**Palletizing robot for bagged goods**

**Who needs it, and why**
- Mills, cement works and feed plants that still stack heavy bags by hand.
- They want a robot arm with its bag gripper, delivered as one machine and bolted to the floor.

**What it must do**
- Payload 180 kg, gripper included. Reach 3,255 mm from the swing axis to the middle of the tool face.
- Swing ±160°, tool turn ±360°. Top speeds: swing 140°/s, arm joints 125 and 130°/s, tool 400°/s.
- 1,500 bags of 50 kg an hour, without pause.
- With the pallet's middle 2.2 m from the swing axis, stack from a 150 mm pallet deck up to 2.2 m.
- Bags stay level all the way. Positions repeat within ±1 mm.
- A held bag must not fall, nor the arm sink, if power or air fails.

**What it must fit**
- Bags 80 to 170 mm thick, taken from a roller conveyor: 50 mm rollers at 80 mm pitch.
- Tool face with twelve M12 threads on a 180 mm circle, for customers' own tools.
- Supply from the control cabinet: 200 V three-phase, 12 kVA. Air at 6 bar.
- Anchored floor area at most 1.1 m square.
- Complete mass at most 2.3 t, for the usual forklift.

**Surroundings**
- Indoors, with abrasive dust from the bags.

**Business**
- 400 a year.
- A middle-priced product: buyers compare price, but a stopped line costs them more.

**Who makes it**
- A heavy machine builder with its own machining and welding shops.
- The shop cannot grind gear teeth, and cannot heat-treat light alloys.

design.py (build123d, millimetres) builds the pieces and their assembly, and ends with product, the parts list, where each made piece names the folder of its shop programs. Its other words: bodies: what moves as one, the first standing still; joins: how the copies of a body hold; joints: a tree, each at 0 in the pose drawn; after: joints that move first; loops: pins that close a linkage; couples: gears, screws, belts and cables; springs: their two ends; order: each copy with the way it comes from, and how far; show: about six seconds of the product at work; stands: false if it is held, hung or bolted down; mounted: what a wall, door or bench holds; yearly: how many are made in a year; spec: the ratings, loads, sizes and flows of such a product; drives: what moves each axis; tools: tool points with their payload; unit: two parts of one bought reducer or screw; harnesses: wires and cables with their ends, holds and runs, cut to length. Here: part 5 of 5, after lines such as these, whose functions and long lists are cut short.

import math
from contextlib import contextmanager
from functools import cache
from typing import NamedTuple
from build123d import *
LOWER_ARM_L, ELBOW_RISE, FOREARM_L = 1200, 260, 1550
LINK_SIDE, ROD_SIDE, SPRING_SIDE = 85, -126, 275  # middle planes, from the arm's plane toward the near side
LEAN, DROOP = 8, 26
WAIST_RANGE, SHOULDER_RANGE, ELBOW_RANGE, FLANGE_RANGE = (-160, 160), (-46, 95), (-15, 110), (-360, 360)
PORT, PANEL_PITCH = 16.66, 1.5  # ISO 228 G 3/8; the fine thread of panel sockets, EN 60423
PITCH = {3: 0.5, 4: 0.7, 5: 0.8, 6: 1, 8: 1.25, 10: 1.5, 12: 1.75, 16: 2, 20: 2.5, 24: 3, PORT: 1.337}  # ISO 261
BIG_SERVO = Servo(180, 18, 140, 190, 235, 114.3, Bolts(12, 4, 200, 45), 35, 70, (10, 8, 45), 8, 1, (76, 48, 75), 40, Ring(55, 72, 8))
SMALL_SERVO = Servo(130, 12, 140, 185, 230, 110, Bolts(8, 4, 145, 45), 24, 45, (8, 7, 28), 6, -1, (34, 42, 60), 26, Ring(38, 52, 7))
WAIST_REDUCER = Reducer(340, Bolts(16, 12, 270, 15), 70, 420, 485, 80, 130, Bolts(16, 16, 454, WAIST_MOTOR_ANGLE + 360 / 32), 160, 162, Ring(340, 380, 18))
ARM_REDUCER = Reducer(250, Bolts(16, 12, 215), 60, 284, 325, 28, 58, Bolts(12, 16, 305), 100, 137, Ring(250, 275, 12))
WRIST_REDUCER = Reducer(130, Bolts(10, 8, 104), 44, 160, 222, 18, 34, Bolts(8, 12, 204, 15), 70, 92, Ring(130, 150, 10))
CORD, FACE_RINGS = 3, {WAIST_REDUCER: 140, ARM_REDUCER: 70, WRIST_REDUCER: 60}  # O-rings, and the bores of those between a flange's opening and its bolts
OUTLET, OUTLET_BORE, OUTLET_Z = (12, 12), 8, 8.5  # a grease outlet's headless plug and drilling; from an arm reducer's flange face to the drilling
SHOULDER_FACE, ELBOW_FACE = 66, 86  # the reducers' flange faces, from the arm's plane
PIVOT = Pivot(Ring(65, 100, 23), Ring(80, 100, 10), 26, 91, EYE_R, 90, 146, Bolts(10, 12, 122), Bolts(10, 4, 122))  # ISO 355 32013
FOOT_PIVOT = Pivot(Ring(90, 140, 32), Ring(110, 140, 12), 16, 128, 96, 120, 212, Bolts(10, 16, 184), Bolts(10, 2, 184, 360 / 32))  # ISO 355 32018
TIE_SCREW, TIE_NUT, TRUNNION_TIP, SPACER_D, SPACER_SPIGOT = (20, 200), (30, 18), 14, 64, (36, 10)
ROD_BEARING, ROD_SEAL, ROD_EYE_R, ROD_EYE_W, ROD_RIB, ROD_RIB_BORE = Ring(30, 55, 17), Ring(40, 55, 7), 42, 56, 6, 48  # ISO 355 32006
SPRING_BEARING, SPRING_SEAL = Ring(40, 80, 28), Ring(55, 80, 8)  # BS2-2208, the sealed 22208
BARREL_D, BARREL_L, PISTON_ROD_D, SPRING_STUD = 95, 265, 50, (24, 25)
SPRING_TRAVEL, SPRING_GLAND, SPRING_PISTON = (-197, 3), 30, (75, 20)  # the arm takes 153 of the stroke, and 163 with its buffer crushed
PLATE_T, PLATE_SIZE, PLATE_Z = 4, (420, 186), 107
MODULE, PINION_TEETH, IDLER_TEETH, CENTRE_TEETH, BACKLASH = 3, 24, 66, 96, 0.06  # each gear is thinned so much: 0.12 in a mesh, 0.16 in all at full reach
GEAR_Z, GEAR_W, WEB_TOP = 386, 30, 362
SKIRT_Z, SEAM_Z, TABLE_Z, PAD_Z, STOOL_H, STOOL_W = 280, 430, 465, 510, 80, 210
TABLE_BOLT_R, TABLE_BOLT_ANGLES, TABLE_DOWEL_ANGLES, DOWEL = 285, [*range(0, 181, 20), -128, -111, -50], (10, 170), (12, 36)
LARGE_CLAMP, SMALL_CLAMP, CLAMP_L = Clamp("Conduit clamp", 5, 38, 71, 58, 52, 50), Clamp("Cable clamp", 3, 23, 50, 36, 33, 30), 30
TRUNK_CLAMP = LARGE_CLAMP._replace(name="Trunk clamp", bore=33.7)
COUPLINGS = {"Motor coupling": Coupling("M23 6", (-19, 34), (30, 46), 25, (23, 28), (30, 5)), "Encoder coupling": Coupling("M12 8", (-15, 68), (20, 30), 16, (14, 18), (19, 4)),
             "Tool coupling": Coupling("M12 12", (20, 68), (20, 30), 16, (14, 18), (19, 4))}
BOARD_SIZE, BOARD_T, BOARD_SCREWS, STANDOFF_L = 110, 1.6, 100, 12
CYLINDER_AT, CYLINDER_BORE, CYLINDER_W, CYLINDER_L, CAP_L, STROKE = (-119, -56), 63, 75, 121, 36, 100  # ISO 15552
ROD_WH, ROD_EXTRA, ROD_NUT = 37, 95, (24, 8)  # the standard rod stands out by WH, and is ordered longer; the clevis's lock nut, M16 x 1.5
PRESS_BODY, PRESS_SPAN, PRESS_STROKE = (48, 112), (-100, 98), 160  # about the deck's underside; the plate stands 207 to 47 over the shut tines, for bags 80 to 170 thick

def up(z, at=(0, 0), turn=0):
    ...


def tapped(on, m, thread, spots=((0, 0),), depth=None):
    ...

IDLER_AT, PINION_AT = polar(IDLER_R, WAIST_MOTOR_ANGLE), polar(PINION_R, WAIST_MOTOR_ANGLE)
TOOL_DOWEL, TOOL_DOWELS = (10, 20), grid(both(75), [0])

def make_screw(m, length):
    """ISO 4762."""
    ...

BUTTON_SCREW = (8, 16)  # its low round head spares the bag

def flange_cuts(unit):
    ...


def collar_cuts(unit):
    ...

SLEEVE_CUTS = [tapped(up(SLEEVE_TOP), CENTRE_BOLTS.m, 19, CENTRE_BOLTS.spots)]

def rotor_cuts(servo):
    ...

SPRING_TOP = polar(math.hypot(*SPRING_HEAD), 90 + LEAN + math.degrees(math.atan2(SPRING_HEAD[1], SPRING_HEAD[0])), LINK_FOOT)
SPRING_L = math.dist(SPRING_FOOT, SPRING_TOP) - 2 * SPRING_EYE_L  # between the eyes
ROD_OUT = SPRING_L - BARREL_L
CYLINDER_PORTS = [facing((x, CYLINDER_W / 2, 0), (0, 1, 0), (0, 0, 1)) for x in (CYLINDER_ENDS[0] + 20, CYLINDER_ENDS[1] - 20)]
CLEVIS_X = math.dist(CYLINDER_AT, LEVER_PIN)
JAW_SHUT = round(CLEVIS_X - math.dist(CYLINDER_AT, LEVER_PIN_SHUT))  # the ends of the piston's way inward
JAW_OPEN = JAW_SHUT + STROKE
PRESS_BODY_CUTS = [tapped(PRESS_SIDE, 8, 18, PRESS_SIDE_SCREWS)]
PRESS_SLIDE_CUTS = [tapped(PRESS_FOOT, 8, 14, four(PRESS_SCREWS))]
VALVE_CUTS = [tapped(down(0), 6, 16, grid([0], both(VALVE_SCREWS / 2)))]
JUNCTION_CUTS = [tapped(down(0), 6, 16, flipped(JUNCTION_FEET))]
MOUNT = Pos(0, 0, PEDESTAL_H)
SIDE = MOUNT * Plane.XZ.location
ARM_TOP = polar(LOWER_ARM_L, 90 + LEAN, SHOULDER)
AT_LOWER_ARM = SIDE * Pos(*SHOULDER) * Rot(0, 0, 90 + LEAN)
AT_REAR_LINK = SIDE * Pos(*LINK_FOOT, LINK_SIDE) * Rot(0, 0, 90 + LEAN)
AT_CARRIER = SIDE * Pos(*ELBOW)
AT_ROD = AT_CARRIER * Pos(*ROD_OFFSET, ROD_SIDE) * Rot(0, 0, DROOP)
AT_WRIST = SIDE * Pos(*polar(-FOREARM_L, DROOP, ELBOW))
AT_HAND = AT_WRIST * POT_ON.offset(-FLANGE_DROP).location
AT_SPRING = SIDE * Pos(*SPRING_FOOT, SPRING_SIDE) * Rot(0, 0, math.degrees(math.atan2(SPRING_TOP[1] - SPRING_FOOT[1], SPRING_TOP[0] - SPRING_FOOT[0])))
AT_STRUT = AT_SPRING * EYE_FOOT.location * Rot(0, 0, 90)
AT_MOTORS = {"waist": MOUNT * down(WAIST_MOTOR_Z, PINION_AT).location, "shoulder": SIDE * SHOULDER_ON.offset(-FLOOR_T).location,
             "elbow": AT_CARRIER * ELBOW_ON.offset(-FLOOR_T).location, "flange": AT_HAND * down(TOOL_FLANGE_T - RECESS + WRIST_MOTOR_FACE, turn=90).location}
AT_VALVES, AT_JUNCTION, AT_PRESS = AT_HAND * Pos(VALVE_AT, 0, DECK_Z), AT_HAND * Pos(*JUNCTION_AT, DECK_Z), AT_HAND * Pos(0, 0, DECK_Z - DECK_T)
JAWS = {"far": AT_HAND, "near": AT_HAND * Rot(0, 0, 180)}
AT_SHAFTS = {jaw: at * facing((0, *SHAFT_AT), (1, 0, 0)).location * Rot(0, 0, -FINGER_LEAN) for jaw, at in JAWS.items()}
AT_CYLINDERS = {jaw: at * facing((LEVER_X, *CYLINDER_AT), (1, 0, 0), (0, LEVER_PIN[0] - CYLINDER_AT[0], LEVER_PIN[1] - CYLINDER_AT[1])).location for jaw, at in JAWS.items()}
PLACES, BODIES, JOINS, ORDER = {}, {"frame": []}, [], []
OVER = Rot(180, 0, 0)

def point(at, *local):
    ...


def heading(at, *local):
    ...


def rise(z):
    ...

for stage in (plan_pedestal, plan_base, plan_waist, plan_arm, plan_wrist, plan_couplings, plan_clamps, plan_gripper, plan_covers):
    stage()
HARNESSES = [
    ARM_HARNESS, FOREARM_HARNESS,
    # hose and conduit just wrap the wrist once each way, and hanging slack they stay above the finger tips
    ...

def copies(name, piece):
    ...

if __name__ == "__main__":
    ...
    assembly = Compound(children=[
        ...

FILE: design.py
        *copies("Screw M8x45", make_screw(8, 45)),  # Screw M8x45
        *copies("Screw M8x110", make_screw(8, 110)),  # Screw M8x110
        *copies("Screw M10x30", make_screw(10, 30)),  # Screw M10x30
        *copies("Trunnion screw M10x35", make_screw(10, 35)),  # Trunnion screw M10x35
        *copies("Grease plug M12x12", make_screw(12, 12)),  # Grease plug M12x12
        *copies("Screw M12x35", make_screw(12, 35)),  # Screw M12x35
        *copies("Screw M12x45", make_screw(12, 45)),  # Screw M12x45
        *copies("Screw M12x50", make_screw(12, 50)),  # Screw M12x50
        *copies("Screw M12x100", make_screw(12, 100)),  # Screw M12x100
        *copies("Screw M12x200", make_screw(12, 200)),  # Screw M12x200
        *copies("Screw M16x45", make_screw(16, 45)),  # Screw M16x45
        *copies("Screw M16x60", make_screw(16, 60)),  # Screw M16x60
        *copies("Screw M20x65", make_screw(20, 65)),  # Screw M20x65
        *copies("Tie screw M20x200", make_screw(*TIE_SCREW)),  # Tie screw M20x200
    ])


# ================================================================ product
def made(name, material, finish):
    return {name: {"folder": name.lower().replace(" ", "_"), "material": material, "finish": finish}}


def bought(name, what, finish, grams, material="steel", cuts=(), studs=(), pitch=None, **more):
    """A bought piece with its tapped holes, and its studs (diameter, from z, to z)."""
    threads = [{"male": False, "d": c.d, "pitch": pitch or PITCH[c.d], "from": point(c.on.location, *s), "to": point(c.on.location, *s, -c.thread)} for c in cuts if c.kind == "tap" for s in c.spots]
    threads += [{"male": True, "d": d, "pitch": pitch or PITCH[d], "from": [0, 0, z0], "to": [0, 0, z1]} for d, z0, z1 in studs]
    return {name: {"bought": what, "finish": finish, "material": material, "grams": grams, **({"threads": threads} if threads else {}), **more}}


def bearing(name, what, grams):
    shares = {"cup": 0.33, "cone": 0.67} if "tapered" in what else {"outer ring": 0.7, "inner ring": 0.3}
    return {k: v for ring, share in shares.items() for k, v in bought(f"{name} {ring}", what, "steel", round(share * grams)).items()}


def seal(name, size, grams, rubber="NBR"):
    return bought(name, "lip seal DIN 3760 A {:g}x{:g}x{:g} {}".format(*size, rubber), "black rubber", grams, f"rubber {rubber}")


def o_ring(bore):
    return {"bought": f"ORING {bore}x{CORD}", "material": "rubber NBR"}


def servo_unit(name, servo, what, kg):
    what = f"AC servomotor {what} with 24 V spring brake and absolute encoder"
    return (bought(f"{name} stator", what, BLACK, 580 * kg) | bought(f"{name} rotor", what, "steel", 250 * kg, cuts=rotor_cuts(servo))
            | bought(f"{name} brake", what, BLACK, 150 * kg) | bought(f"{name} encoder", what, BLACK, 20 * kg, "aluminium")
            | bought(f"{name} key", "parallel key DIN 6885 A {}x{}x{}".format(*servo.key), "steel", round(math.prod(servo.key) * 0.0075)))


def reducer_unit(name, unit, what, kg, gear, gear_grams, gear_cuts=()):
    what = f"two-stage cycloidal reducer {what}"
    return (bought(f"{name} reducer case", what, "blackened steel", 650 * kg, cuts=collar_cuts(unit)) | bought(f"{name} reducer flange", what, "steel", 350 * kg, cuts=flange_cuts(unit))
            | bought(f"{name} reducer {gear}", what, "steel", gear_grams, cuts=gear_cuts) | seal(f"{name} reducer seal", unit.seal, unit.flange)
            | {f"{name} reducer O-ring": o_ring(unit.body - 5)} | ({f"{name} reducer face ring": o_ring(FACE_RINGS[unit])} if unit in FACE_RINGS else {}))


WHITE, BLACK = "#eeeee4 paint", "#1c1c1e paint"

# The foundry delivers the A356 castings heat-treated to T6, and all castings fettled, with their parting lines and core joints ground round. Sawn ends are brushed.
# The shop can't grind flanks, so the waist's teeth are finish-hobbed in tempered steel and no quench warps them: they bear 430 MPa, 680 at the peak, and endure 770
IRON, CAST_ALLOY, ALLOY, STAINLESS = "ductile iron", "aluminium A356", "aluminium 6061-T6", "stainless steel 304"
MILD, WEAR, C45, TOUGH = "mild steel S235", "wear steel 450 HB", "steel C45", "alloy steel 42CrMo4"
MADE = {(IRON, WHITE): ("Base", "Gear case", "Turret", "Lower arm", "Rear link", "Carrier", "Forearm", "Spring eye"),
        (CAST_ALLOY, WHITE): ("Levelling rod", "Wrist housing"), (CAST_ALLOY, BLACK): ("Motor stool",),
        (MILD, WHITE): ("Pedestal foot", "Pedestal leg", "Pedestal rail", "Pedestal top", "Pedestal cover", "Connector plate", "Box lid", "Loop bracket", "Coupling bracket"),
        (TOUGH, WHITE): ("Trunnion", "Foot trunnion", "Rod pin"), (TOUGH, "blackened steel"): ("Spring pin", "Idler pin", "Pivot spacer"),
        (C45, WHITE): ("Rod cap", "Spring cap"), (C45, "blackened steel"): ("Rod spacer", "Idler spacer", "End washer", "Pilot ring", "Cable tube", "Tool flange"),
        (C45, "zinc steel"): ("Finger shaft", "Lever"), (TOUGH, "steel"): ("Pinion", "Idler", "Centre gear"),
        (ALLOY, "aluminium"): ("Motor adapter", "Adapter plate", "Neck plate", "Gripper deck", "Cylinder cheek", "Bearing block", "Finger bar", "Press bracket", "Press plate"),
        (ALLOY, "#d81e2c paint"): ("Finger arm",), (WEAR, BLACK): ("Finger",), (STAINLESS, "stainless steel"): ("Pivot shim", "Foot shim"), ("FR4", "green plastic"): ("Battery board",)}
GAS_SPRING, PRESS_UNIT = "nitrogen gas spring 25 kN, stroke 200", "guided air cylinder 32x160"
CYLINDER = f"air cylinder ISO 15552 {CYLINDER_BORE}x{STROKE}, piston rod extended by {ROD_EXTRA}, with front trunnion flange MT5, lock nut and clevis ISO 8140"
CELL_HOLDER = "board holder BX0123 for one 2/3 A cell, with spring contacts"
WAIST_RATIO, ARM_RATIO, WRIST_RATIO = 33.14, 192.75, 57
PIECES = [
    *(made(name, *kind) for kind, names in MADE.items() for name in names),
    *({name: {"bought": "ISO4762 " + name.split()[-1], "finish": WHITE if "Trunnion" in name else "zinc steel" if name.split()[-1][1] in "3468" else "blackened steel"}}
      for name in PLACES if "crew M" in name or "plug M" in name),
    *({name: {"bought": "ISO2338 {}x{}".format(*size)}} for name, size in (("Dowel 12x36", DOWEL), ("Dowel 10x20", TOOL_DOWEL))),
    {"Button screw": {"bought": "ISO7380 M{}x{}".format(*BUTTON_SCREW)}, "Earth nut": {"bought": "ISO4032 M6"}, "Tie nut": {"bought": "ISO4032 M20", "finish": "blackened steel"}},
    {"Outlet plug": {"bought": "ISO4026 M{}x{}".format(*OUTLET), "finish": "blackened steel"}}, bought("Base washer", "hardened washer ISO 7092 21x34x3", "blackened steel", 13),
    bought("Cross pin", "heavy-duty coiled pin ISO 8748 8x50", "steel", 15, "spring steel"), bought("Rod shim", "shim washer DIN 988 14x20x1", "steel", 1.3),
    bought("Collar washer", "hardened washer ISO 7092 17x28x2.5, 300 HV", "blackened steel", 8), bought("Tube grommet", "cable grommet for a 70 mm tube", "black rubber", 30, "TPU"),
    bought("Cell", "lithium cell ER17335 3.6 V with PTC, not rechargeable", "nickel", 17), bought("Cell holder", CELL_HOLDER, "black plastic", 4, "PA6"),
    bought("Cell contact", CELL_HOLDER, "nickel", 0.3, "spring steel", flexible=True),
    servo_unit("Servo", BIG_SERVO, "200 V 5.5 kW 35 N m 42 A, 88 N m and 4500 rpm at most,", 27), servo_unit("Wrist servo", SMALL_SERVO, "200 V 2 kW 13 N m 17 A, 39 N m and 4500 rpm at most,", 11),
    reducer_unit("Waist", WAIST_REDUCER, f"RV-400CS hollow, 1:{WAIST_RATIO}", 130, "input sleeve", 6500, SLEEVE_CUTS),
    reducer_unit("Arm", ARM_REDUCER, f"RV-500N, 1:{ARM_RATIO}", 56, "input gear", 1100), reducer_unit("Wrist", WRIST_REDUCER, f"RV-80E, 1:{WRIST_RATIO}", 13, "input gear", 280),
    bearing("Pivot bearing", "tapered roller bearing 32013 X", 620), bearing("Rod bearing", "tapered roller bearing 32006 X", 170),
    bearing("Foot bearing", "tapered roller bearing 32018 X", 1700),
    bearing("Spring bearing", "sealed spherical roller bearing BS2-2208-2RS 40x80x28", 570), bearing("Idler bearing", "BEARING 6205", 130),
    bearing("Pinion bearing", "ball bearing 61911", 190), bearing("Shaft bearing", "sealed ball bearing 6005-2RS 25x47x12", 80),
    seal("Pivot seal", PIVOT.seal, 45), seal("Rod seal", ROD_SEAL, 14), seal("Spring seal", SPRING_SEAL, 35), seal("Foot seal", FOOT_PIVOT.seal, 110),
    seal("Motor seal", BIG_SERVO.seal, 28, "FKM"), seal("Wrist motor seal", SMALL_SERVO.seal, 14, "FKM"),  # their lips run at up to 12 m/s
    bought("Gas spring barrel", GAS_SPRING, "#23263a paint", 8500, studs=[(SPRING_STUD[0], SPRING_L, SPRING_L + SPRING_STUD[1])]),
    bought("Gas spring rod", GAS_SPRING, "chrome", 5200, studs=[(SPRING_STUD[0], 0, -SPRING_STUD[1])]),
    bought("Bellows", "rod bellows 50/112 CR", "black rubber", 300, "rubber CR"), bought("Buffer", "polyurethane stop buffer 40x40x36 with steel core", "#d9b48f plastic", 130, "TPU"),
    *(bought(size.name, f"split cable clamp DIN 3015-1 group {size.group} for {size.bore} mm", "white plastic", grams, "PP")
      for size, grams in ((LARGE_CLAMP, 55), (TRUNK_CLAMP, 60), (SMALL_CLAMP, 25))),
    bought("Power socket", "heavy-duty bulkhead socket 48 B, two 6-place frames with crimp modules: 8 x 2 poles 70 A, 4 poles 40 A, 8 poles 16 A, 2 blanks", "grey paint", 1000, "aluminium"),
    bought("Power hood", "heavy-duty hood 48 B with the mating modules, locking clip and gland M50", "grey paint", 1050, "aluminium"),
    bought("Signal socket", "heavy-duty bulkhead socket 10 B with a 42-pole crimp insert, 10 A, gilt contacts for 0.14 to 0.37 mm2", "grey paint", 170, "aluminium"),
    bought("Signal hood", "heavy-duty hood 10 B with the mating insert, locking clip and gland M32", "grey paint", 240, "aluminium"),
    *(bought(name, "rear-mounting panel socket {}, {} poles".format(*size.plug.split()), "nickel", grams, "brass", studs=[(size.thread, 0, 12)], pitch=PANEL_PITCH)
      for (name, size), grams in zip(COUPLINGS.items(), (130, 35, 35))),
    *(bought(f"Panel nut M{size.thread}", f"lock nut M{size.thread}x{PANEL_PITCH}", "nickel", grams, "brass", [tapped(up(size.nut[1]), size.thread, size.nut[1], depth=size.nut[1])],
             pitch=PANEL_PITCH) for size, grams in zip(COUPLINGS.values(), (12, 4, 4))),
    bought("Bulkhead union", "push-in bulkhead union for 12 mm hose", "nickel", 45, "brass", studs=[(20, 0, -24)]),
    bought("Bulkhead nut", "nut of the bulkhead union", "nickel", 12, "brass", [tapped(up(5), 20, 5)]),
    bought("Standoff", "hexagon standoff M3x12, male and female", "brass", 2, "brass", [tapped(up(STANDOFF_L), 3, 7)], [(3, 0, -PLATE_T)]),
    bought("Earth lock washer", "serrated lock washer DIN 6798 A 6.4", "zinc steel", 0.4), bought("Cheek bush", "sintered bronze bush 20x24x12", "bronze", 12, "bronze"),
    bought("Air post", "push-in elbow union on a post, for 12 mm hose", "nickel", 110, "brass", studs=[(10, 0, -15)]),
    bought("Signal box", "M12 feed-through box, 12-pole inlet and 8-pole outlet", "black plastic", 80, "PA6"),
    bought("Cylinder", CYLINDER, "aluminium", 1900, "aluminium", [tapped(on, PORT, 11) for on in CYLINDER_PORTS]), bought("Cylinder rod", CYLINDER, "steel", 1200),
    bought("Elbow fitting", "push-in elbow G 3/8 with throttle for 8 mm hose", "grey plastic", 40, "brass", studs=[(PORT, 0, -8)]),
    bought("Cylinder switch", "clip-in reed switch 24 V with lead", "black plastic", 8, "PA6"),
    bought("Clevis pin", "clevis pin 16x40 with groove", "zinc steel", 65), {"E-clip": {"bought": "DIN6799 12"}},
    bought("Press cylinder", PRESS_UNIT, "aluminium", 1600, "aluminium", PRESS_BODY_CUTS), bought("Press slide", PRESS_UNIT, "steel", 1250, cuts=PRESS_SLIDE_CUTS),
    bought("Valve block", "valve block, three 5/2 solenoid valves 24 V 1 W, inlet check valve, pilot-operated check valves for the jaws, and a pressure switch",
           "aluminium", 900, "aluminium", VALVE_CUTS),
    bought("Junction box", "junction box with four M12 sockets", "black plastic", 350, "PA6", JUNCTION_CUTS)]


def joint(name, on, moves, at, span=None, kind="hinge", axis=()):
    return {"name": name, "type": kind, "on": on, "moves": moves, "at": point(at), "axis": heading(at, *axis), **({"range": sorted(span)} if span else {})}


def loop(a, b, at):
    return {"between": [a, b], "at": point(at), "axis": heading(at)}


def drive(name, fixed, moving, rated, peak, speed, brake=True):
    return {"joint": name, "by": [fixed, moving], "rated": rated, "peak": peak, "speed": speed, "brake": brake}


SHOULDER_SPAN, ELBOW_SPAN = [a - LEAN for a in SHOULDER_RANGE], [a - DROOP for a in ELBOW_RANGE]
product = {
    "name": "Four-axis palletizing robot with bag gripper",
    "yearly": 400,
    "pieces": {name: piece for entry in PIECES for name, piece in entry.items()},
    "bodies": BODIES,
    "joins": JOINS,
    "joints": [
        joint("waist", "frame", "turret", MOUNT * rise(SKIRT_Z), WAIST_RANGE),
        joint("shoulder", "turret", "lower arm", AT_LOWER_ARM, SHOULDER_SPAN),
        joint("carrier pivot", "lower arm", "carrier", SIDE * Pos(*ARM_TOP)),
        joint("link pivot", "turret", "rear link", AT_REAR_LINK),
        joint("elbow", "carrier", "forearm", AT_CARRIER * rise(ELBOW_FACE), ELBOW_SPAN) | {"after": {"shoulder": 60 - LEAN}},
        joint("wrist pivot", "forearm", "wrist", AT_WRIST),
        joint("rod pivot", "carrier", "rod", AT_ROD),
        joint("flange", "wrist", "hand", AT_HAND, FLANGE_RANGE),
        joint("spring pivot", "turret", "spring rod", AT_SPRING),
        joint("spring stroke", "spring rod", "spring barrel", AT_SPRING, SPRING_TRAVEL, "slide", (1, 0, 0)),
        joint("centre gear", "turret", "centre gear", MOUNT * rise(GEAR_Z)),
        joint("idler", "turret", "idler", MOUNT * Pos(*IDLER_AT, GEAR_Z)),
        joint("waist rotor", "turret", "waist rotor", MOUNT * Pos(*PINION_AT, GEAR_Z)),
        joint("shoulder rotor", "turret", "shoulder rotor", AT_MOTORS["shoulder"] * OVER),
        joint("elbow rotor", "carrier", "elbow rotor", AT_MOTORS["elbow"]),
        joint("flange rotor", "wrist", "flange rotor", AT_MOTORS["flange"] * OVER),
        *(j for jaw in JAWS for j in (joint(f"{jaw} fingers", "hand", f"{jaw} fingers", AT_SHAFTS[jaw]), joint(f"{jaw} cylinder", "hand", f"{jaw} cylinder", AT_CYLINDERS[jaw]),
                                      joint(f"{jaw} jaw", f"{jaw} cylinder", f"{jaw} piston", AT_CYLINDERS[jaw], (JAW_SHUT, JAW_OPEN), "slide", (-1, 0, 0)))),
        joint("press", "hand", "press", AT_PRESS, (0, PRESS_STROKE), "slide", (0, 0, -1))],
    "loops": [loop("rear link", "carrier", AT_REAR_LINK * Pos(LOWER_ARM_L, 0)), loop("rod", "wrist", AT_ROD * Pos(-FOREARM_L, 0)),
              loop("spring barrel", "rear link", SIDE * Pos(*SPRING_TOP, SPRING_SIDE)),
              *(loop(f"{jaw} piston", f"{jaw} fingers", AT_CYLINDERS[jaw] * Pos(CLEVIS_X, 0)) for jaw in JAWS)],
    "couples": [
        {"follows": "centre gear", "drive": "waist", "ratio": -WAIST_RATIO, "between": ["Waist reducer input sleeve-1", "Waist reducer case-1"], "unit": True},
        {"follows": "idler", "drive": "centre gear", "ratio": -CENTRE_TEETH / IDLER_TEETH, "between": ["Idler-1", "Centre gear-1"]},
        {"follows": "waist rotor", "drive": "idler", "ratio": -IDLER_TEETH / PINION_TEETH, "between": ["Pinion-1", "Idler-1"]},
        {"follows": "shoulder rotor", "drive": "shoulder", "ratio": 1 - ARM_RATIO, "between": ["Arm reducer input gear-1", "Arm reducer case-1"], "unit": True},
        {"follows": "elbow rotor", "drive": "elbow", "ratio": 1 - ARM_RATIO, "between": ["Arm reducer input gear-2", "Arm reducer case-2"], "unit": True},
        {"follows": "flange rotor", "drive": "flange", "ratio": WRIST_RATIO, "between": ["Wrist reducer input gear-1", "Wrist reducer flange-1"], "unit": True}],
    # rated: the motor's torque x the ratio x 0.8, or the reducer's rating if that is lower; cylinders at 5 and 6 bar
    # The top speeds are for the seconds of a move. The full cycle rate holds to 130 kg (elbow 4,200 N m rms); above that the controller lowers the acceleration.
    "drives": [drive("waist", "Servo stator-1", "Servo rotor-1", 3700, 9800, 140), drive("shoulder", "Servo stator-2", "Servo rotor-2", 4900, 12250, 125),
               drive("elbow", "Servo stator-3", "Servo rotor-3", 4900, 12250, 130), drive("flange", "Wrist servo stator-1", "Wrist servo rotor-1", 590, 1750, 400),
               *(drive(f"{jaw} jaw", f"Cylinder-{k}", f"Cylinder rod-{k}", 1400, 1850, 300, False) for k, jaw in enumerate(JAWS, 1)),
               drive("press", "Press cylinder-1", "Press slide-1", 300, 480, 300, False)],
    "springs": [{"copy": "Bellows-1", "from": ["spring rod", point(AT_STRUT)], "to": ["spring barrel", point(AT_STRUT, 0, 0, ROD_OUT)]}],
    "tools": [{"on": "Tool flange-1", "at": point(AT_HAND), "payload_kg": 180}],
    "harnesses": HARNESSES,
    "order": ORDER,
    "show": [{"move": {"shoulder": 12, "elbow": 26, "far jaw": JAW_OPEN, "near jaw": JAW_OPEN}, "seconds": 1.1},
             {"move": {"far jaw": JAW_SHUT, "near jaw": JAW_SHUT, "press": 90}, "seconds": 0.4},
             {"move": {"shoulder": -5, "elbow": -12}, "seconds": 0.9},
             {"move": {"waist": -90, "flange": 90, "shoulder": 25}, "seconds": 1.2},
             {"move": {"shoulder": 50, "elbow": 28}, "seconds": 0.8},
             {"move": {"far jaw": JAW_OPEN, "near jaw": JAW_OPEN, "press": 0}, "seconds": 0.4},
             {"move": {"waist": 0, "shoulder": 0, "elbow": 0, "flange": 0, "far jaw": 0, "near jaw": 0}, "seconds": 1.4}],
    "stands": False,
    "mounted": [f"Pedestal foot-{k}" for k in range(1, 5)],  # four M20 floor anchors in each
    "spec": {"grams": 2055000, "volts": 200, "watts": 12000, "mates": [["Tool flange-1", "PCD 180"]]},
}
